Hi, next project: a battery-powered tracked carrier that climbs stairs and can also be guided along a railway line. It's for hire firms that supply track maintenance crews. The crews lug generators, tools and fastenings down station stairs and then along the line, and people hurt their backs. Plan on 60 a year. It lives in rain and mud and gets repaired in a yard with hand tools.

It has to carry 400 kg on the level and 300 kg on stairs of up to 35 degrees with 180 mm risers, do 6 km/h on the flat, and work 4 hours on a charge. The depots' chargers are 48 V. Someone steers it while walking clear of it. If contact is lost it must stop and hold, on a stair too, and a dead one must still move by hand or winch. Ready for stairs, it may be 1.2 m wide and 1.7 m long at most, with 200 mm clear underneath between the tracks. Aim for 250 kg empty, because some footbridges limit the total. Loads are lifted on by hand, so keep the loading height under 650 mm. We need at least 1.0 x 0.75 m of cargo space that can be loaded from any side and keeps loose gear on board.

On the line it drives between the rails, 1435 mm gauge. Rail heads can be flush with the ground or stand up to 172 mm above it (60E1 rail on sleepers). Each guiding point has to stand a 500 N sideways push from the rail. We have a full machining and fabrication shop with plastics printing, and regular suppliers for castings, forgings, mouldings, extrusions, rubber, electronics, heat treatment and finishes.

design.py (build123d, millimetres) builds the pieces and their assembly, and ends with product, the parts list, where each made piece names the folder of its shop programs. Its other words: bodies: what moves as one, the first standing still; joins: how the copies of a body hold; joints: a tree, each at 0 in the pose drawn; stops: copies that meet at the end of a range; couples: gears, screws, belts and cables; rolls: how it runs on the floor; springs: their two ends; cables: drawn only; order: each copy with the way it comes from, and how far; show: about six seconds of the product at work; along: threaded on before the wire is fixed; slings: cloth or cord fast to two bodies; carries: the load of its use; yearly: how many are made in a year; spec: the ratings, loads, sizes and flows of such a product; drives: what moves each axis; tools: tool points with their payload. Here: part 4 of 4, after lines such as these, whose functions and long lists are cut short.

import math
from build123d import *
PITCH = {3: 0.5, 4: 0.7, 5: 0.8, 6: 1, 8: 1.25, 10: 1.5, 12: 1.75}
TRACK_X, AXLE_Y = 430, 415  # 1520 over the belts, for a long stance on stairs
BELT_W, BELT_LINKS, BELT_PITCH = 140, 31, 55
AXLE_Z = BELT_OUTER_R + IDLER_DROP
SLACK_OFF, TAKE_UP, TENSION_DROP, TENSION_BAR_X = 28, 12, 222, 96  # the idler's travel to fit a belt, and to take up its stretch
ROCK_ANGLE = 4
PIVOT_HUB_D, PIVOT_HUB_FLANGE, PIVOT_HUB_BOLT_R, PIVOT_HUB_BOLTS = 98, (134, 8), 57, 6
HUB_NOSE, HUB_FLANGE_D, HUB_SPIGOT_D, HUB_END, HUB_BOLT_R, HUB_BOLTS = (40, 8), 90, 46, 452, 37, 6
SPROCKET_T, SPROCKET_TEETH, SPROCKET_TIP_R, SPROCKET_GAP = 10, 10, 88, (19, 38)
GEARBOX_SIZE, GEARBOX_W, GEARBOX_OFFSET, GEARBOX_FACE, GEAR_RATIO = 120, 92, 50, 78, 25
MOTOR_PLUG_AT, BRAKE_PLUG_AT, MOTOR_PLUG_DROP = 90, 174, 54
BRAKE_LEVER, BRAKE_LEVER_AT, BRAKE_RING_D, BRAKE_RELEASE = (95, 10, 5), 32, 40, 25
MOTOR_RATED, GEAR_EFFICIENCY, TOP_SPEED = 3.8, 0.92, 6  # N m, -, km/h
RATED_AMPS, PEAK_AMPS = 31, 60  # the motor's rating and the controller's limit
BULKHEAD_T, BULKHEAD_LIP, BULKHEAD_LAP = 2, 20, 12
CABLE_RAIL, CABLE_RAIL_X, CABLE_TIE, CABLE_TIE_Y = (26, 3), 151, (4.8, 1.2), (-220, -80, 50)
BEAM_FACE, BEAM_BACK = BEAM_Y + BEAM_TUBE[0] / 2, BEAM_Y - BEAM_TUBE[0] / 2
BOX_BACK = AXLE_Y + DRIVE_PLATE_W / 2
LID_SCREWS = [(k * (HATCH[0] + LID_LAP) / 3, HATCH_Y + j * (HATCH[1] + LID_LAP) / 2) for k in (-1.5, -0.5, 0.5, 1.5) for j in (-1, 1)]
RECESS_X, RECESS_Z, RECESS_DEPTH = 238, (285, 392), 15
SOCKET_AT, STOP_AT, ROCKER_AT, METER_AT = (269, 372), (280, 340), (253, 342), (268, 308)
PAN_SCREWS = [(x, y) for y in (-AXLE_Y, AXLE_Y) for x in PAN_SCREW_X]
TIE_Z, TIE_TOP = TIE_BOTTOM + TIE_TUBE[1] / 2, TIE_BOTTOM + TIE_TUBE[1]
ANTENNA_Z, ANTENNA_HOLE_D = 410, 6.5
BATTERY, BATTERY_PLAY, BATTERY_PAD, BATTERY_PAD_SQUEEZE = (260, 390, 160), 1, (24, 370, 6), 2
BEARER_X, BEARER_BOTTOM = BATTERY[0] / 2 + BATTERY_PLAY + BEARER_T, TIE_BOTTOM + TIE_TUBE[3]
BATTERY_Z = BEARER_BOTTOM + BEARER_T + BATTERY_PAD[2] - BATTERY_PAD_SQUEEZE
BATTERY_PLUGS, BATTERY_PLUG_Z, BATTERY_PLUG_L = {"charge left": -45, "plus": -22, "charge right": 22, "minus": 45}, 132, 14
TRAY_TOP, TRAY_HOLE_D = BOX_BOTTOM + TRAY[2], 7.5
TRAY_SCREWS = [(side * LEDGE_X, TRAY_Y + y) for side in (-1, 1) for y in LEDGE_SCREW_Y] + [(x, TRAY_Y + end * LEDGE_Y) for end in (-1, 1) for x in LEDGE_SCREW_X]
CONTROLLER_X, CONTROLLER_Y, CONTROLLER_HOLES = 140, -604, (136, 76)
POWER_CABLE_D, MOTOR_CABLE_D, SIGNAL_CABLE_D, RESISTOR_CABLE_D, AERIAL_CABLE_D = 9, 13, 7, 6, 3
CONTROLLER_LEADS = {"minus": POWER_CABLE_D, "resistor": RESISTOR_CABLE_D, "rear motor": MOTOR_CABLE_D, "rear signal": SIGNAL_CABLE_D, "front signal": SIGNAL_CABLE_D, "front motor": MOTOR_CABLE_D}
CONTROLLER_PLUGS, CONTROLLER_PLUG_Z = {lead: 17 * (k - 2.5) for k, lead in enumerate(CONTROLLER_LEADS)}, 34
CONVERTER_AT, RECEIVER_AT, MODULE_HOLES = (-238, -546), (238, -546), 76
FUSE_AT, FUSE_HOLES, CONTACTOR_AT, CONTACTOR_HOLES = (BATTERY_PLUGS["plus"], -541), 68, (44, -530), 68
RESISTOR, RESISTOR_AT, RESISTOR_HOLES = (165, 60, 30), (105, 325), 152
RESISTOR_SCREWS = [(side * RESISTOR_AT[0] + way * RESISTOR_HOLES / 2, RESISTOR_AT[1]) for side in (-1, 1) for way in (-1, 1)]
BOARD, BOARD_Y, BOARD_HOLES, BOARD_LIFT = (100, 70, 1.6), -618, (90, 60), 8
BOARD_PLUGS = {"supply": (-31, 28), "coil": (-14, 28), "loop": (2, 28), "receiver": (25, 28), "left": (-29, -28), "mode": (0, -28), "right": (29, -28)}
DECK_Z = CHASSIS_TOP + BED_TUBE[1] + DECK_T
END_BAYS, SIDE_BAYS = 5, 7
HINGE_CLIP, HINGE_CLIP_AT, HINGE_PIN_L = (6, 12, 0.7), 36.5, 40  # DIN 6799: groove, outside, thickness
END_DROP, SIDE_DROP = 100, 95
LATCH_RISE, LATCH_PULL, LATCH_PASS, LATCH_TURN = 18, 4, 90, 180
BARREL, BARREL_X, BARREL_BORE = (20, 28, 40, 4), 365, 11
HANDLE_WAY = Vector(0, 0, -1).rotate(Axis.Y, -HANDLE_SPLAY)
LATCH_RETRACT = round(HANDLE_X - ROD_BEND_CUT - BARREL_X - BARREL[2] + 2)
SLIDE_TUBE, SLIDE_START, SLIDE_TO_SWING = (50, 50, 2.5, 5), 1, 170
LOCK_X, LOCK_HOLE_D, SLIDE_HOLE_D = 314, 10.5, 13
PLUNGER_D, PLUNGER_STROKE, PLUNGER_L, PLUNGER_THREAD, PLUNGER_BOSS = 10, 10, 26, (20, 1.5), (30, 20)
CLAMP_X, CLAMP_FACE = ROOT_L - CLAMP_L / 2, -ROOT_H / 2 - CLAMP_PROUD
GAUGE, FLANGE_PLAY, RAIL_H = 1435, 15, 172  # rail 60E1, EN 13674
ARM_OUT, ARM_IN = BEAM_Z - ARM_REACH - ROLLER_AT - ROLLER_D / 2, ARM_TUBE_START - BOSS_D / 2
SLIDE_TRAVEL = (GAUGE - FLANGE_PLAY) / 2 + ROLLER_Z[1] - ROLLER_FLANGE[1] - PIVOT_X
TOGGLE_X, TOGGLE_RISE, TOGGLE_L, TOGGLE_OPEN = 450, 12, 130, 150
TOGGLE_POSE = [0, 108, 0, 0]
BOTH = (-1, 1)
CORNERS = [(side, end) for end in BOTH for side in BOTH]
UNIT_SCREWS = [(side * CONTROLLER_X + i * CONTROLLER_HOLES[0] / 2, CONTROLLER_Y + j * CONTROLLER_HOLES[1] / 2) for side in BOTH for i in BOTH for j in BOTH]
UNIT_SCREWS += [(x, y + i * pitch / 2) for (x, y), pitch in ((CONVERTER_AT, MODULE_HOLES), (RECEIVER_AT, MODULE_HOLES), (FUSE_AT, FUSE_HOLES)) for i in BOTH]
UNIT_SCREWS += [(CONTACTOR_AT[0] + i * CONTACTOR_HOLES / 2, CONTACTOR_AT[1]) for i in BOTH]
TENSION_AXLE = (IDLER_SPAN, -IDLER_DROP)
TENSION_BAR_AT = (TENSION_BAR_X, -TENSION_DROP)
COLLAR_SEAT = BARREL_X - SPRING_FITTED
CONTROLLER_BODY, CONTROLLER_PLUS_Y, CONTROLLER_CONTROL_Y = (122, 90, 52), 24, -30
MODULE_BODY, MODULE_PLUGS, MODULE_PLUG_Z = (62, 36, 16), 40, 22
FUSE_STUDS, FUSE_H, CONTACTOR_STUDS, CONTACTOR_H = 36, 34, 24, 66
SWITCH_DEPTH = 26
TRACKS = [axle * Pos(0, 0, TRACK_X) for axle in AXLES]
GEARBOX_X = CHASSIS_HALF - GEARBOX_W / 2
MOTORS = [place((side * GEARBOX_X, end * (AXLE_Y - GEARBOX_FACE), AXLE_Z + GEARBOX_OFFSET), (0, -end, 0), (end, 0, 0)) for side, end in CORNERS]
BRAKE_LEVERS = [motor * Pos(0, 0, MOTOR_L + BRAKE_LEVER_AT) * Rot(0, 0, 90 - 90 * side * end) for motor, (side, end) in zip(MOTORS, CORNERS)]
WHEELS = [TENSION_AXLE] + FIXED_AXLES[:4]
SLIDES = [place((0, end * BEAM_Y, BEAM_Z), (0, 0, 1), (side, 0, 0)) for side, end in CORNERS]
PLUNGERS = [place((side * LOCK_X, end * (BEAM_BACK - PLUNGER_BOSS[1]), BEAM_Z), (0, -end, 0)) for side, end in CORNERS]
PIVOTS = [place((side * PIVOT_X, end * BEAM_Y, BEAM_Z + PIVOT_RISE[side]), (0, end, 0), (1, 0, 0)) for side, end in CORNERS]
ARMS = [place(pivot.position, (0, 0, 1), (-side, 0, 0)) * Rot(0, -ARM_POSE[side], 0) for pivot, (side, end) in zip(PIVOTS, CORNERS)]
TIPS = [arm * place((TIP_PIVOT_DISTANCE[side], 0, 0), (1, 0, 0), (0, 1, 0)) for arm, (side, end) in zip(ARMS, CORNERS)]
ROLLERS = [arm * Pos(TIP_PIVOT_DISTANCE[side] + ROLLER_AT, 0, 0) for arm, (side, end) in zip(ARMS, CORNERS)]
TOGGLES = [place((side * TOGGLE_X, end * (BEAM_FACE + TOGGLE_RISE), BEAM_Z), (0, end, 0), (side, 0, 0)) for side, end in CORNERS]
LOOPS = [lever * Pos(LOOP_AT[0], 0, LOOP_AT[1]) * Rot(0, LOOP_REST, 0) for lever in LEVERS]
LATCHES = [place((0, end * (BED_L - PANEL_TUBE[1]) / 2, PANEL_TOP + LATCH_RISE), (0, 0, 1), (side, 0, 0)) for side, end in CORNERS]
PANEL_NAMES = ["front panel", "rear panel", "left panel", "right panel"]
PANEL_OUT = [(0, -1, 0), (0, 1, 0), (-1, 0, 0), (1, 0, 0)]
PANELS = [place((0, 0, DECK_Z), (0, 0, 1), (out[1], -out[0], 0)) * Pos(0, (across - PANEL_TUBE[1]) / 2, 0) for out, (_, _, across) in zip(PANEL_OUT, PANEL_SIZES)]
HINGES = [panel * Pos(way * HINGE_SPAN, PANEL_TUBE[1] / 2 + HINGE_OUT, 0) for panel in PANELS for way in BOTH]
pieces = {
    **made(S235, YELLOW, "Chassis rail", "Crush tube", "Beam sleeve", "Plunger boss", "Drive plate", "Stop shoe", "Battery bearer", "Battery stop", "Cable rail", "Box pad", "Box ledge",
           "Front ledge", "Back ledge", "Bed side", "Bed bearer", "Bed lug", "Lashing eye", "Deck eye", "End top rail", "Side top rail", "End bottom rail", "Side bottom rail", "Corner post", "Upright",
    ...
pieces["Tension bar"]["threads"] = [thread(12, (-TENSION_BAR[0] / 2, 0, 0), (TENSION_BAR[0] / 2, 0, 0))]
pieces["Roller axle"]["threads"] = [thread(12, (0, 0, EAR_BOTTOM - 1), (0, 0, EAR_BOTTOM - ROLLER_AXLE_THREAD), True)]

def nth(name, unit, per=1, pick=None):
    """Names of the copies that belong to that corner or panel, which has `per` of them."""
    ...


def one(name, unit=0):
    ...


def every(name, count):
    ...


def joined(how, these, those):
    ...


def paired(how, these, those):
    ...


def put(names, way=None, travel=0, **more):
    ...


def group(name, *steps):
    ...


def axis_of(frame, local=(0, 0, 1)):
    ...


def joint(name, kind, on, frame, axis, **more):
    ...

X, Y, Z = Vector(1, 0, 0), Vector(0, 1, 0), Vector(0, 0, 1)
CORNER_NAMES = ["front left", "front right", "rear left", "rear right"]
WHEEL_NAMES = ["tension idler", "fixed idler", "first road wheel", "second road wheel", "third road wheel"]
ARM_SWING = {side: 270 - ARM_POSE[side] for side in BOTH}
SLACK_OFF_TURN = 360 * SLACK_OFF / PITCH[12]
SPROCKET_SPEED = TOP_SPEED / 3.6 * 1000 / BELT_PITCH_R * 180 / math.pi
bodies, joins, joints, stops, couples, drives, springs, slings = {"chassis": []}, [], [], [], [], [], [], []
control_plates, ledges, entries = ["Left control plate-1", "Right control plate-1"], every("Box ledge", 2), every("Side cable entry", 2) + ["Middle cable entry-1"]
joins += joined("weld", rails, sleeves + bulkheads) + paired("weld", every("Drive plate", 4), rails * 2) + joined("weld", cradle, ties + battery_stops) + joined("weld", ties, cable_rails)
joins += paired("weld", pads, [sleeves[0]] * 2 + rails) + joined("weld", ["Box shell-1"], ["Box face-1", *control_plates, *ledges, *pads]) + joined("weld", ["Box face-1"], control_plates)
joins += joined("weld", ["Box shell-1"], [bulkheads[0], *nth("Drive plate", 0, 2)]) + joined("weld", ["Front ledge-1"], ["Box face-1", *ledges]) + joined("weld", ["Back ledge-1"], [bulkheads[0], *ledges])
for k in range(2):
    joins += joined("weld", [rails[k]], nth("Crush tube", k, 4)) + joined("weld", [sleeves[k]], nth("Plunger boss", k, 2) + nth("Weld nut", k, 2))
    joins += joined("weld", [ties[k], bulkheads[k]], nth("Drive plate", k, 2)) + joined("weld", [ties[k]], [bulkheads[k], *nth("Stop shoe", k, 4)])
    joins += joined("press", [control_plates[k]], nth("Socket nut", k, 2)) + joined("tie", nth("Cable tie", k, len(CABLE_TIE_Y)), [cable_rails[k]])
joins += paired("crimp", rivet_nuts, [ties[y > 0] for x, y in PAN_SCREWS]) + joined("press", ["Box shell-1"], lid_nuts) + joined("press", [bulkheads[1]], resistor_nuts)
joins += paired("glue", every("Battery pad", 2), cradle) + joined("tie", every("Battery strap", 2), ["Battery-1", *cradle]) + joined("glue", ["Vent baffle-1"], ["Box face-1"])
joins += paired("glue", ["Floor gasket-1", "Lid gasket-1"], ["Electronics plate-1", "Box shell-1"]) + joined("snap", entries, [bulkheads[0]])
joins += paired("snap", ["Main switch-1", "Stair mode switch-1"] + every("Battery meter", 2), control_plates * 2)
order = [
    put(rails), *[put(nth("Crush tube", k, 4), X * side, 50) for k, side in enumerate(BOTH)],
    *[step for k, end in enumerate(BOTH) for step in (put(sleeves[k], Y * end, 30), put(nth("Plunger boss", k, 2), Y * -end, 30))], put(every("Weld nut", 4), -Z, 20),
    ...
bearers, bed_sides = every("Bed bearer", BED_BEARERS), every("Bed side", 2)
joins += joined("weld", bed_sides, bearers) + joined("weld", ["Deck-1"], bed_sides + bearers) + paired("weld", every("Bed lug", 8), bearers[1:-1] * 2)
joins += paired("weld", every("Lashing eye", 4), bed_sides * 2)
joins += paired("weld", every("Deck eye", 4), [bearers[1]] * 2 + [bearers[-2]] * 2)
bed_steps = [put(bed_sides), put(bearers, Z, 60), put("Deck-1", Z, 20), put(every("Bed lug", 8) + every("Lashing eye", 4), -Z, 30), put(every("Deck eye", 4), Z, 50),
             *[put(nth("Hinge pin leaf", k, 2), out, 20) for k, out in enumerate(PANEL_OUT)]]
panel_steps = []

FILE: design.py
for k, (name, out, panel) in enumerate(zip(PANEL_NAMES, PANEL_OUT, PANELS)):
    is_end, n = k < 2, k % 2
    kind, drop = ("End", END_DROP) if is_end else ("Side", SIDE_DROP)
    top, bottom, posts, eyes = one(f"{kind} top rail", n), one(f"{kind} bottom rail", n), nth("Corner post", k, 2), nth("Hinge eye leaf", k, 2)
    uprights = nth("Upright", n, END_BAYS - 1) if is_end else [one("Upright", 2 * (END_BAYS - 1) + n * (SIDE_BAYS - 1) + i) for i in range(SIDE_BAYS - 1)]
    along = axis_of(panel, X)
    corners = sorted((c for c, (side, end) in enumerate(CORNERS) if Vector(side, end).dot(Vector(out)) > 0), key=lambda c: -along.dot(Vector(CORNERS[c])))
    blocks, screws = ([one(piece, 2 * c + (not is_end)) for c in corners] for piece in ("Stay block", "Stay screw"))
    on_top = [one("Latch barrel", c) if is_end else one("Left-hand keeper" if c in (0, 3) else "Right-hand keeper", c // 2) for c in corners]
    sheet = one(f"{kind} panel sheet", n)
    bodies[name] = [top, bottom, sheet, *posts, *uprights, *eyes, *blocks, *screws, *on_top]
    joins += joined("glue", [sheet], [top, bottom, *posts, *uprights])
    joins += joined("weld", [top, bottom], posts + uprights) + joined("weld", [bottom], eyes) + joined("weld", [top], on_top) + paired("weld", blocks, posts)
    joins += joined("weld", [(bearers[0], bearers[-1], *bed_sides)[k]], nth("Hinge pin leaf", k, 2)) + paired("snap", nth("Hinge clip", k, 2), nth("Hinge pin leaf", k, 2))
    released = {f"{CORNER_NAMES[c]} latch.{move}": value for c in corners for move, value in (("slide", -LATCH_RETRACT), ("turn", -math.prod(CORNERS[c]) * LATCH_TURN))}
    if is_end:
        released |= {f"{CORNER_NAMES[c]} {what}": value for c in corners for what, value in (("plunger", PLUNGER_STROKE), ("slide", SLIDE_TRAVEL), ("arm", ARM_SWING[CORNERS[c][0]]))}
    joints.append(joint(name, "hinge", "chassis", HINGES[2 * k], -along, range=[0, drop], after=released, holds_by="hand"))
    stops.append({"joint": name, "at": 0, "between": [bottom, "Deck-1"]})
    panel_steps += [group(
        name, put(bottom), put(posts + uprights, Z, 20), put(top, Z, 60), put(eyes, out, 20), put(on_top, Z, 20),
        *[put(block, Y * CORNERS[c][1], 20) for block, c in zip(blocks, corners)], put(sheet, -Vector(out), 20)),
        put(f"@{name}", path=[list(along * (HINGE_PIN_L + 2)), list(Z * 60)]), put(nth("Hinge clip", k, 2), out, 15)]

drive_steps, track_steps, guide_steps, latch_steps = [], [], [], []
for k, (corner, (side, end)) in enumerate(zip(CORNER_NAMES, CORNERS)):
    out, ahead, track_way = X * side, Y * end, axis_of(TRACKS[k], X)
    mine = lambda name, per=1, pick=None: nth(name, k, per, pick)
    the = lambda name: one(name, k)

    # Gearmotor, shaft and sprocket
    sprocket, rotor, release = f"{corner} sprocket", f"{corner} rotor", f"{corner} brake release"
    bodies[sprocket] = [*map(the, ("Drive shaft", "Shaft spacer", "Gearbox key", "Hub key", "Gearbox output", "Sprocket hub", "Sprocket", "End washer", "Shaft bolt")),
                        *mine("Axle bearing inner", 2), *mine("Sprocket screw", HUB_BOLTS)]
    bodies[rotor], bodies[release] = [the("Motor rotor"), the("Gearbox input")], [the("Brake lever")]
    joins += joined("press", [the("Drive shaft")], mine("Axle bearing inner", 2, [0])) + joined("press", [the("Axle housing")], mine("Axle bearing outer", 2))
    joins += joined("glue", [the("Pivot sleeve")], [the("Axle housing")])
    joints += [joint(sprocket, "hinge", "chassis", TRACKS[k], X), joint(rotor, "hinge", "chassis", MOTORS[k], Y),
               joint(release, "hinge", "chassis", BRAKE_LEVERS[k], Y * -side, range=[0, BRAKE_RELEASE], holds_by=[the("Brake lever"), the("Motor brake")])]
    stops += [{"joint": release, "at": at, "between": [the("Brake lever"), the("Motor brake")]} for at in (0, BRAKE_RELEASE)]
    couples.append({"follows": rotor, "drive": sprocket, "ratio": GEAR_RATIO, "between": [the("Gearbox input"), the("Gearbox output")], "unit": True})
    drives.append({"joint": sprocket, "by": [the("Motor"), the("Motor rotor")], "rated": round(MOTOR_RATED * GEAR_RATIO * GEAR_EFFICIENCY),
                   "peak": round(MOTOR_RATED * PEAK_AMPS / RATED_AMPS * GEAR_RATIO * GEAR_EFFICIENCY), "speed": round(SPROCKET_SPEED), "brake": True})
    axle_bearing = lambda i: mine("Axle bearing inner", 2, [i]) + mine("Axle bearing outer", 2, [i])
    drive_steps += [
        group(f"{corner} axle", put(the("Axle housing")), put(the("Pivot sleeve"), out, 100), put(axle_bearing(0), -out, 30), put(the("Shaft spacer"), out, 120), put(axle_bearing(1), out, 30),
              put(the("Drive shaft"), -out, 180), put(the("Gearbox key"), track_way, 20), put(the("Hub key"), track_way, 20)),
        group(f"{corner} gearmotor", put([the("Gearbox"), the("Gearbox output"), the("Gearbox input")]),
              put([the("Motor"), the("Motor rotor"), the("Motor brake"), the("Brake lever"), the("Motor encoder")], -ahead, 50), put(mine("Motor screw", 4), -ahead, 30)),
        put(f"@{corner} gearmotor", path=[list(-out * 5), list(-ahead * 100), list(-Z * 200)]),
        put(f"@{corner} axle", out, 110), put(mine("Housing screw", 4), out, 45)]

    # Track unit. To set the belt: loosen the slot bolts, run the jam nut back, turn the screw against the fork, and tighten both again
    track, carriage, jack = f"{corner} track", f"{corner} tensioner", f"{corner} tension screw"
    pins, buffers, hub_screws = mine("Rocking stop pin", 2), mine("Rocking buffer", 2), mine("Pivot hub screw", PIVOT_HUB_BOLTS)
    washers, long_bolts, slot_washers = mine("Plate washer", 6), mine("Long axle bolt", 6), mine("Slot washer", 2)
    stop_washers, stop_screws, seals = mine("Stop washer", 2), mine("Stop bolt", 2), mine("Pivot seal", 2)
    bodies[track] = [*map(the, ("Inner track plate", "Outer track plate", "Pivot hub", "Grease nipple", "Frame post", "Tension bar", "Track belt")), *mine("Rocking bush", 2), *seals,
                     *pins, *buffers, *stop_washers, *stop_screws, *hub_screws,
                     *mine("Wheel axle", 5, range(1, 5)), *mine("Wheel bearing inner", 10, range(2, 10)), *mine("Wheel spacer", 8), *mine("Axle bolt", 6), *washers, *long_bolts]
    bodies[carriage] = [*map(the, ("Tension fork", "Fork bridge", "Slot bolt", "Long slot bolt")), *mine("Wheel axle", 5, [0]), *mine("Wheel bearing inner", 10, (0, 1)), *mine("Fork spacer", 2), *slot_washers]
    bodies[jack] = [the("Tension screw"), the("Jam nut")]  # the nut also turns on the screw
    joins += joined("press", [the("Pivot hub")], mine("Rocking bush", 2)) + paired("press", buffers, pins) + joined("weld", [the("Tension fork")], [the("Fork bridge")])
    joins += joined("snap", [the("Circlip")], [the("Axle housing")])
    joints += [
        joint(track, "hinge", "chassis", TRACKS[k], X, range=[-ROCK_ANGLE, ROCK_ANGLE], holds_by="load"),
        # Screw and fork move together. A new belt is taut at 0; as it stretches, slot and screw go on by TAKE_UP
        joint(jack, "screw", track, TRACKS[k] * Pos(*TENSION_BAR_AT), track_way, pitch=PITCH[12], range=[-SLACK_OFF_TURN, 0], holds_by=[the("Jam nut"), the("Tension bar")]),
        joint(carriage, "slide", track, TRACKS[k] * Pos(*TENSION_AXLE), track_way, range=[-SLACK_OFF, 0], after={jack: -SLACK_OFF_TURN},
              holds_by=[slot_washers[0], the("Inner track plate")])]
    stops += [{"joint": track, "at": way * ROCK_ANGLE, "between": [buffers[way != side], mine("Stop shoe", 2)[way != side]]} for way in BOTH]
    stops += [{"joint": carriage, "at": -SLACK_OFF, "between": [the("Long slot bolt"), the("Inner track plate")]}, {"joint": carriage, "at": 0, "between": [mine("Idler", 2)[0], the("Track belt")]}]
    for w, wheel in enumerate(mine("Idler", 2) + mine("Road wheel", 3)):
        name, axle = f"{corner} {WHEEL_NAMES[w]}", mine("Wheel axle", 5)[w]
        inner, outer = (mine(ring, 10, (2 * w, 2 * w + 1)) for ring in ("Wheel bearing inner", "Wheel bearing outer"))
        spacers = mine("Wheel spacer", 8, (2 * w - 2, 2 * w - 1)) if w else mine("Fork spacer", 2)
        bodies[name] = [wheel, *outer]
        joins += joined("press", [wheel], outer) + joined("press", [axle], inner)
        joints.append(joint(name, "hinge", track if w else carriage, TRACKS[k] * Pos(*WHEELS[w]), X))
        couples.append({"follows": name, "drive": sprocket, "between": [wheel, the("Sprocket")], "belt": the("Track belt")})
        track_steps.append(group(name, put(wheel), put([inner[0], outer[0]], -out, 30), put(axle, out, 120), put([inner[1], outer[1]], out, 30), put(spacers[0], -out, 15), put(spacers[1], out, 15),
                                 *([] if w else [group(f"{corner} fork", put(the("Tension fork")), put(the("Fork bridge"), -track_way, 20)), put(f"@{corner} fork", -track_way, 110)])))
    track_steps += [
        group(jack, put(the("Tension screw")), put(the("Jam nut"), track_way, 90), put(the("Tension bar"), track_way, 90)),
        group(f"{corner} pivot hub", put(the("Pivot hub")), put(mine("Rocking bush", 2)[0], -out, 35), put(mine("Rocking bush", 2)[1], out, 35),
              put(seals[0], -out, 10), put(seals[1], out, 10)),
        group(f"{corner} stop pins", put(pins), put(buffers, -out, 50)),
        group(track, put(the("Inner track plate")), put(f"@{corner} pivot hub", out, 70), put(hub_screws, out, 30), put(the("Grease nipple"), track_way, 15),
              put(f"@{corner} stop pins", -out, 20), put(stop_washers, out, 10), put(stop_screws, out, 55),
              *[put(f"@{corner} {name}", out, 120) for name in WHEEL_NAMES], put(f"@{jack}", path=[list(-track_way * 12), list(out * 120)]), put(the("Frame post"), out, 30),
              put(washers + slot_washers[:1], -out, 10), put(long_bolts + [the("Long slot bolt")], -out, 40),
              put(the("Outer track plate"), out, 30), put(slot_washers[1], out, 10), put(mine("Axle bolt", 6) + [the("Slot bolt")], out, 35)),
        put(the("Inner thrust washer"), out, 140), put(f"@{track}", out, 140), put(the("Outer thrust washer"), out, 60), put(the("Circlip"), out, 60),
        put(the("Sprocket hub"), out, 60), put(the("Sprocket"), out, 70),
        put(mine("Sprocket screw", HUB_BOLTS) + [the("End washer")], out, 30), put(the("Shaft bolt"), out, 35),
        put(the("Track belt"), in_place="wound")]  # it is endless, and is levered on from outside with the idler slid back

    # Slide, guide arm, roller and draw latch
    slide, lock, arm, reach, roller, lever, loop = (f"{corner} {what}" for what in ("slide", "plunger", "arm", "arm length", "guide roller", "draw latch", "latch loop"))
    cheek_pair = nth("Tall cheek" if side < 0 else "Short cheek", k // 2, 2)
    outer_cheek, tube = cheek_pair[end == side], one("Long arm tube" if side < 0 else "Short arm tube", k // 2)
    ears, tip_way, roller_way = mine("Roller ear", 2), axis_of(TIPS[k]), axis_of(ROLLERS[k])
    bodies[slide] = [*map(the, ("Slide tube", "Pivot pin", "Pivot washer", "Pivot screw", "Draw latch base")), *cheek_pair, *mine("Wear pad", 4)]
    bodies[lock], bodies[lever], bodies[loop] = [the("Plunger pin")], [the("Draw latch lever")], [the("Draw latch loop")]
    bodies[arm] = [*map(the, ("Pivot boss", "Arm root", "Arm hook", "Clamp block", "Clamp plate")), *mine("Arm bush", 2), *mine("Clamp screw", 2)]
    bodies[reach] = [tube, *map(the, ("Tip plate", "Roller base", "Roller sleeve", "Roller axle", "Roller washer", "Roller nut")), *ears,
                     *mine("Tip bolt", 4), *mine("Roller bearing inner", 2), *mine("Roller spacer", 2)]
    bodies[roller] = [the("Guide roller"), *mine("Roller bearing outer", 2)]
    joins += joined("weld", [the("Slide tube")], cheek_pair + mine("Wear pad", 4)) + joined("weld", [outer_cheek], [the("Draw latch base")])
    joins += joined("weld", [the("Arm root")], [the("Pivot boss"), the("Arm hook"), the("Clamp block")]) + joined("weld", [tube], [the("Tip plate")]) + joined("weld", [the("Roller base")], ears)
    joins += joined("press", [the("Pivot boss")], mine("Arm bush", 2)) + joined("press", [the("Guide roller")], mine("Roller bearing outer", 2))
    right_arm_up = {f"{CORNER_NAMES[k | 1]} arm": 70}
    joints += [
        joint(lock, "slide", "chassis", PLUNGERS[k], -ahead, range=[0, PLUNGER_STROKE], holds_by=[the("Plunger pin"), the("Plunger body")]),
        joint(slide, "slide", "chassis", SLIDES[k] * Pos(LOCK_X, 0, 0), out, range=[0, SLIDE_TRAVEL], after={lock: PLUNGER_STROKE, **right_arm_up}),
        joint(arm, "hinge", slide, PIVOTS[k], Y * side, range=[0, ARM_SWING[side]], after={lock: PLUNGER_STROKE, slide: SLIDE_TO_SWING, **(right_arm_up if side < 0 else {})}, holds_by="hand"),
        # Its length is set once for a kind of track, with the arm held out level and the two clamp screws loose
        joint(reach, "slide", arm, ARMS[k] * Pos(CLAMP_X, 0, 0), tip_way, range=[-ARM_IN, ARM_OUT], comes_out=True, holds_by=[the("Clamp plate"), tube],
              after={lock: PLUNGER_STROKE, slide: SLIDE_TO_SWING, **(right_arm_up if side < 0 else {}), arm: ARM_SWING[side] - 90}),
        joint(roller, "hinge", reach, ROLLERS[k], roller_way),
        joint(lever, "hinge", slide, TOGGLES[k], axis_of(TOGGLES[k], Y), range=[-TOGGLE_POSE[k], TOGGLE_OPEN - TOGGLE_POSE[k]], holds_by="hand"),
        joint(loop, "hinge", lever, LOOPS[k], axis_of(TOGGLES[k], Y), slack=True)]
    stops += [
        *[{"joint": lock, "at": at, "between": [the("Plunger pin"), the("Plunger body")]} for at in (0, PLUNGER_STROKE)],
        {"joint": slide, "at": 0, "between": [outer_cheek, one("Beam sleeve", k // 2)]},
        {"joint": slide, "at": SLIDE_TRAVEL, "between": [the("Slide tube"), the("Slide stop screw")]},
        {"joint": arm, "at": 0, "between": [the("Roller axle"), one("Beam sleeve", k // 2)] if side < 0 else [the("Arm hook"), outer_cheek]},
        {"joint": arm, "at": ARM_SWING[side], "between": [the("Arm hook"), outer_cheek]},
        {"joint": reach, "at": -ARM_IN, "between": [tube, the("Pivot boss")]},
        *[{"joint": lever, "at": at - TOGGLE_POSE[k], "between": [the("Draw latch lever"), the("Draw latch base")]} for at in (0, TOGGLE_OPEN)]]
    roller_bearing = lambda i: mine("Roller bearing inner", 2, [i]) + mine("Roller bearing outer", 2, [i])
    guide_steps += [
        group(roller, put(the("Guide roller")), put(roller_bearing(0), -roller_way, 20), put(the("Roller sleeve"), roller_way, 60), put(roller_bearing(1), roller_way, 20),
              put(mine("Roller spacer", 2)[0], -roller_way, 10), put(mine("Roller spacer", 2)[1], roller_way, 10)),
        group(f"{corner} roller bracket", put(the("Roller base")), put(ears, tip_way, 20)),
        group(reach, put(tube), put(the("Tip plate"), tip_way, 20), put(f"@{corner} roller bracket", tip_way, 20), put(mine("Tip bolt", 4), tip_way, 20),
              put(f"@{roller}", tip_way, 80), put(the("Roller axle"), roller_way, 110), put(the("Roller washer"), -roller_way, 25), put(the("Roller nut"), -roller_way, 25)),
        group(arm, put(the("Arm root")), put(the("Pivot boss"), ahead, 60), put([the("Arm hook"), the("Clamp block")], -roller_way, 30),
              put(mine("Arm bush", 2)[0], -ahead, 25), put(mine("Arm bush", 2)[1], ahead, 25),
              put(f"@{reach}", tip_way, 80), put(the("Clamp plate"), -roller_way, 10), put(mine("Clamp screw", 2), -roller_way, 25)),
        group(slide, put(the("Slide tube")), put(cheek_pair[0], Y * -side, 20), put(cheek_pair[1], Y * side, 20),
              *[put(pad, Z.rotate(Axis.X, side * 90 * i), 10) for i, pad in enumerate(mine("Wear pad", 4))],
              put([the("Draw latch base"), the("Draw latch lever"), the("Draw latch loop")], ahead, 20)),
        put(f"@{slide}", out, 370), put(the("Slide stop screw"), -Z, 20), put([the("Plunger body"), the("Plunger pin")], -ahead, 45),
        put(f"@{arm}", Z, 150), put(the("Pivot pin"), -ahead, 70), put(the("Pivot washer"), ahead, 10), put(the("Pivot screw"), ahead, 30)]

    # Corner latch and stay: pull the handle out of its notch and turn it level toward the bed; the spring draws it in through the keeper; then stand it up
    latch, end_panel, side_panel = f"{corner} latch", PANEL_NAMES[k // 2], PANEL_NAMES[2 + k % 2]
    bodies[latch] = list(map(the, ("Latch rod", "Latch grip", "Spring collar", "Collar pin")))
    bodies[end_panel] += [the("Latch spring"), the("Stay")]
    joins += joined("press", [the("Latch rod")], [the("Latch grip"), the("Collar pin")])
    joints.append(joint(latch, "turn-slide", end_panel, LATCHES[k] * Pos(BARREL_X, 0, 0), out, range={"slide": [-LATCH_RETRACT, LATCH_PULL], "turn": sorted([0, -side * end * LATCH_TURN])},
                        after={f"{latch}.slide": LATCH_PULL, f"{latch}.turn": -side * end * LATCH_PASS}))
    springs.append({"copy": the("Latch spring"), "from": [end_panel, list((LATCHES[k] * Pos(BARREL_X, 0, 0)).position)], "to": [latch, list((LATCHES[k] * Pos(COLLAR_SEAT, 0, 0)).position)]})
    slings.append([the("Stay"), end_panel, side_panel])
    latch_steps += [
        put(the("Latch rod"), out, 170), put(the("Latch grip"), axis_of(LATCHES[k], HANDLE_WAY), 40), put(the("Latch spring"), -out, 70), put(the("Spring collar"), -out, 60), put(the("Collar pin"), Z, 25),
        put(the("Stay"), ahead, 12), put(mine("Stay screw", 2), ahead, 20)]

order += [
    put(every("Emergency stop button", 2) + ["Main switch-1", "Stair mode switch-1"] + every("Battery meter", 2) + every("Charge socket", 2), -Y, 40),
    *[put(one("Stop button nut", k), path=[[0, 70, 0], [-side * 60, 0, 0], [0, 0, -130]]) for k, side in enumerate(BOTH)], put(every("Socket screw", 4), -Y, 15),
    put("Vent baffle-1", path=[list(Y * 40), list(-Z * 180)]), put(entries, path=[list(Y * 28), list(Z * 250)]),
    put("Antenna-1", Y, 20), *[put(names, path=[list(-Y * 40), list(Z * 250)]) for names in ("Antenna nut-1", every("Braking resistor", 2), every("Resistor screw", len(RESISTOR_SCREWS)))],
    group("electronics", put("Electronics plate-1"), put("Floor gasket-1", Z, 10),
          put(every("Motor controller", 2) + ["Converter-1", "Radio receiver-1", "Contactor-1", "Main fuse-1"] + every("Board spacer", 4), Z, 20),
          put(every("Unit screw", len(UNIT_SCREWS)) + ["Control board-1"], Z, 20), put(every("Board screw", 4), Z, 20)),
    put("@electronics", -Z, 90), put(every("Plate screw", len(TRAY_SCREWS)), -Z, 15),
    *drive_steps, *track_steps,
    put(every("Cable tie", 2 * len(CABLE_TIE_Y)), in_place="tied"),
    put(every("Battery pad", 2), Z, 40), put("Battery-1", Z, 260), put(every("Battery strap", 2), in_place="tied"),
    put("Lid gasket-1", Z, 10), put("Box lid-1", Z, 10), put(every("Lid screw", len(LID_SCREWS)), Z, 15),
    put("Belly pan-1", -Z, 200), put(every("Pan screw", len(PAN_SCREWS)), -Z, 20),
    *guide_steps, group("bed", *bed_steps, *panel_steps, *latch_steps), put("@bed", Z, 400),
    *[put(nth(name, k, 4), X * side, travel) for k, side in enumerate(BOTH) for name, travel in (("Bed washer", 10), ("Bed bolt", 65))],
]


def cable(d, colour, *corners):
    """A cable on the chassis: straight runs between the corners, with bends of 3.3 diameters."""
    spots = [Vector(c) for c in corners]
    ways = [(b - a).normalized() for a, b in zip(spots, spots[1:])]
    through = [(spots[0], ways[0])]
    for spot, before, after in zip(spots[1:], ways, ways[1:]):
        cut = 3.3 * d * math.tan(math.radians(before.get_angle(after)) / 2)
        through += [(spot - before * cut, before), (spot + after * cut, after)]
    return {"d": d, "finish": f"{colour} rubber", "through": [["chassis", list(spot), list(way)] for spot, way in through + [(spots[-1], ways[-1])]]}


plug_y, plug_z = CONTROLLER_Y + CONTROLLER_BODY[1] / 2 + 8, TRAY_TOP + CONTROLLER_PLUG_Z
battery_y, battery_z = -BATTERY[1] / 2 - BATTERY_PLUG_L, BATTERY_Z + BATTERY_PLUG_Z
switch_y, motor_plug_z = RECESS_DEPTH + SWITCH_DEPTH - BEAM_FACE, AXLE_Z + GEARBOX_OFFSET - MOTOR_PLUG_DROP
fuse_in, fuse_out = ((FUSE_AT[0], FUSE_AT[1] + way * FUSE_STUDS / 2) for way in (1, -1))
contactor_in, contactor_out = ((CONTACTOR_AT[0] + way * CONTACTOR_STUDS / 2, CONTACTOR_AT[1]) for way in BOTH)
coil, minus_plug = (CONTACTOR_AT[0], CONTACTOR_AT[1] - 18), (-CONTROLLER_X - CONTROLLER_PLUGS["minus"], plug_y - 4)
controller_top = TRAY_TOP + CONTROLLER_BODY[2] + 8
RAIL_LANES = {"resistor": -10, "rear motor": -0.5, "rear signal": 9.5}


def from_board(plug, z, beside=0):
    x, y = BOARD_PLUGS[plug][0] + beside, BOARD_PLUGS[plug][1]
    return (x, BOARD_Y + y, TRAY_TOP + BOARD_LIFT + BOARD[2] + 7), (x, BOARD_Y + y, z)

def from_controller(side, lead, y):
    x = side * (CONTROLLER_X + CONTROLLER_PLUGS[lead])
    return (x, plug_y, plug_z), (x, y, plug_z)


def into_motor(side, end, station):
    y = end * (AXLE_Y - GEARBOX_FACE - station)
    return (side * GEARBOX_X, y, plug_z), (side * GEARBOX_X, y, motor_plug_z)


def from_battery(plug, y):
    return (BATTERY_PLUGS[plug], battery_y, battery_z), (BATTERY_PLUGS[plug], y, battery_z)


def from_module(centre, way, z, beside=0):
    return [(centre[0] + beside, centre[1] + way * MODULE_PLUGS / 2, height) for height in (TRAY_TOP + MODULE_PLUG_Z, z)]


def along_rail(side, lead, end, start=-390, lift=0):
    return [(side * (CABLE_RAIL_X + RAIL_LANES[lead]), y, TIE_TOP + CABLE_RAIL[1] + CONTROLLER_LEADS[lead] / 2 + lift) for y in (start, end)]


def into_switch(x, z, y):
    return (x, y, z), (x, switch_y, z)


#   48 V, 100 A fuse: battery > main fuse > contactor > both controllers, 16 mm2; minus straight back to the battery.
#   A motor's windings take 31 A rated, and 60 A for 30 s, through 3 x 6 mm2; each controller draws 40 A from the battery at most.
#   Going downstairs the motors charge the battery; above 56 V each controller's chopper feeds its resistor instead, 8 A and 460 W, 2 x 1.5 mm2.
#   48 V, 5 A fuse: tap of the fuse holder > main switch > converter > minus of the left controller. The charge sockets go to the battery's own fused ports, 15 A.
#   12 V, 5 A: converter > control board > both stop buttons in series > contactor coil (0.5 A) > the board's MOSFET.
#   5 V, 0.2 A: regulator on the board > its processor and the receiver. The stair mode switch is an input of the board.
#   Each controller serves one side: two motors by a power cable each; two brakes (48 V, 0.5 A), their release switches, Hall sensors, thermistors and encoders
#   by a signal cable each; one meter. It takes speed and enable from the board. Either stop button, or loss of the radio, drops the contactor, and the brakes fall in.
#   With all four release levers raised the carrier can be pushed or winched; a raised lever bars the drives.
#   Grey, motor, signal, resistor and charge cables have several cores. With the bed off, the battery lifts out, and the hatch opens over the fuse and the plugs.
cables = [
    cable(POWER_CABLE_D, "red", *from_battery("plus", fuse_in[1]), (*fuse_in, TRAY_TOP + FUSE_H)),
    cable(POWER_CABLE_D, "red", (*fuse_out, TRAY_TOP + FUSE_H), (*fuse_out, 355), (*contactor_in, 355), (*contactor_in, TRAY_TOP + CONTACTOR_H)),
    cable(4, "red", (*FUSE_AT, TRAY_TOP + 27), (*FUSE_AT, 334), (-ROCKER_AT[0], -548, 334), (-ROCKER_AT[0], switch_y, 334)),
    cable(4, "black", *from_module(CONVERTER_AT, 1, 320, 3), (*minus_plug, 320), (*minus_plug, plug_z + 7)),
    cable(4, "red", *from_module(CONVERTER_AT, 1, 350, -3), *into_switch(-ROCKER_AT[0], 350, -590)),
    cable(4, "grey", *from_module(CONVERTER_AT, -1, 324), (-100, -566, 324), *from_board("supply", 324)[::-1]),
    cable(4, "grey", *from_module(RECEIVER_AT, -1, 324), (100, -566, 324), *from_board("receiver", 324)[::-1]),
    cable(AERIAL_CABLE_D, "black", *from_module(RECEIVER_AT, 1, battery_z), *[(BATTERY_PLUGS["minus"], y, battery_z) for y in (-502, -450)], (CABLE_RAIL_X + RAIL_LANES["resistor"], -380, battery_z),
          *along_rail(1, "resistor", 260, -300, (RESISTOR_CABLE_D + AERIAL_CABLE_D) / 2), (0, 400, ANTENNA_Z), (0, BOX_BACK - 10, ANTENNA_Z)),
    cable(4, "grey", *from_board("coil", 335), (*coil, 335), (*coil, TRAY_TOP + CONTACTOR_H - 6)),
    cable(4, "yellow", *from_board("loop", 362, -2.5), (-150, -606, 362), (-220, -606, 342), *into_switch(-STOP_AT[0] + 3, 342, -606)),
    cable(4, "yellow", *into_switch(-STOP_AT[0] - 3, 336, -618)[::-1], (-STOP_AT[0] - 3, -618, 404), (STOP_AT[0] + 3, -618, 404), *into_switch(STOP_AT[0] + 3, 336, -618)),
    cable(4, "yellow", *from_board("loop", 362, 2.5), (150, -600, 362), (220, -600, 342), *into_switch(STOP_AT[0] - 3, 342, -600)),
    cable(4, "grey", *from_board("mode", ROCKER_AT[1]), (200, -612, ROCKER_AT[1]), *into_switch(*ROCKER_AT, -612)),
]
for side, hand in zip(BOTH, ("left", "right")):
    feed_z, plus, control = 366 - 12 * side, (side * CONTROLLER_X, CONTROLLER_Y + CONTROLLER_PLUS_Y), (side * CONTROLLER_X, CONTROLLER_Y + CONTROLLER_CONTROL_Y)
    meter_z, resistor_x = TRAY_TOP + CONTROLLER_BODY[2] - 14, side * RESISTOR_AT[0]
    cables += [
        cable(POWER_CABLE_D, "red", (*plus, controller_top), (*plus, feed_z), (*contactor_out, feed_z), (*contactor_out, TRAY_TOP + CONTACTOR_H)),
        cable(POWER_CABLE_D, "black", *from_controller(side, "minus", -440), *from_battery("minus", -260)[::-1]),
        cable(MOTOR_CABLE_D, "orange", *from_controller(side, "front motor", -345), *into_motor(side, -1, MOTOR_PLUG_AT)),
        cable(SIGNAL_CABLE_D, "black", *from_controller(side, "front signal", -262), *into_motor(side, -1, BRAKE_PLUG_AT)),
        cable(SIGNAL_CABLE_D, "black", *from_controller(side, "rear signal", -465), *along_rail(side, "rear signal", 80, -405), *into_motor(side, 1, BRAKE_PLUG_AT)),
        cable(MOTOR_CABLE_D, "orange", *from_controller(side, "rear motor", -465), *along_rail(side, "rear motor", 160, -405), *into_motor(side, 1, MOTOR_PLUG_AT)),
        cable(RESISTOR_CABLE_D, "white", *from_controller(side, "resistor", -465), *along_rail(side, "resistor", 290, -405), (side * BEARER_X, 350, RESISTOR_AT[1]),
              *[(resistor_x, y, RESISTOR_AT[1]) for y in (400, BOX_BACK - BULKHEAD_T - RESISTOR[2] - 8)]),
        cable(4, "grey", *from_board(hand, 333), (*control, 333), (*control, controller_top)),
        cable(4, "grey", (side * (CONTROLLER_X + CONTROLLER_BODY[0] / 2 + 5), CONTROLLER_Y, meter_z), *into_switch(side * METER_AT[0], METER_AT[1], CONTROLLER_Y)),
        cable(SIGNAL_CABLE_D, "black", *from_battery(f"charge {hand}", -512), *into_switch(side * SOCKET_AT[0], SOCKET_AT[1], -585)),
    ]


def at_corners(what, value, which=range(4)):
    return {f"{CORNER_NAMES[k]} {what}": value(*CORNERS[k]) if callable(value) else value for k in which}


product = {
    "name": "Tracked stair-climbing transport carrier",
    "yearly": 60,
    "pieces": pieces, "bodies": bodies, "joins": joins, "joints": joints, "stops": stops, "couples": couples, "drives": drives,
    "springs": springs, "slings": slings, "order": order, "cables": cables,
    "tools": [{"on": "Deck-1", "at": [0, 0, DECK_Z], "payload_kg": 400}],  # on the level; 300 kg on stairs
    "rolls": {"along": [0, -1, 0], "wheels": []},
    "carries": [{"on": ["Deck-1"], "newtons": 4000}],
    "show": [
        {"move": at_corners("sprocket", 360) | {"roll": SPROCKET_TEETH * BELT_PITCH}, "seconds": 1.6, "steady": True},
        {"move": at_corners("arm", 70, (1, 3)) | at_corners("plunger", PLUNGER_STROKE), "seconds": 0.6},
        {"move": at_corners("slide", SLIDE_TRAVEL), "seconds": 0.7},
        {"move": at_corners("arm", lambda side, end: ARM_SWING[side] - 90) | at_corners("plunger", 0), "seconds": 0.9},
        {"move": at_corners("arm length", ARM_OUT - RAIL_H) | at_corners("latch.slide", LATCH_PULL, (0, 1)), "seconds": 0.5},
        {"move": at_corners("arm", lambda side, end: ARM_SWING[side]) | at_corners("latch.turn", lambda side, end: -side * end * LATCH_PASS, (0, 1)), "seconds": 0.6},
        {"move": at_corners("latch.slide", -LATCH_RETRACT, (0, 1)), "seconds": 0.3},
        {"move": at_corners("latch.turn", lambda side, end: -side * end * LATCH_TURN, (0, 1)), "seconds": 0.2},
        {"move": {"front panel": END_DROP}, "seconds": 0.8},
    ],
    "spec": {"size": [1000, 1500, None], "grams": 250000, "volts": 48, "watts": 480, "run_hours": 4, "use": "vehicle, outdoor"},
}
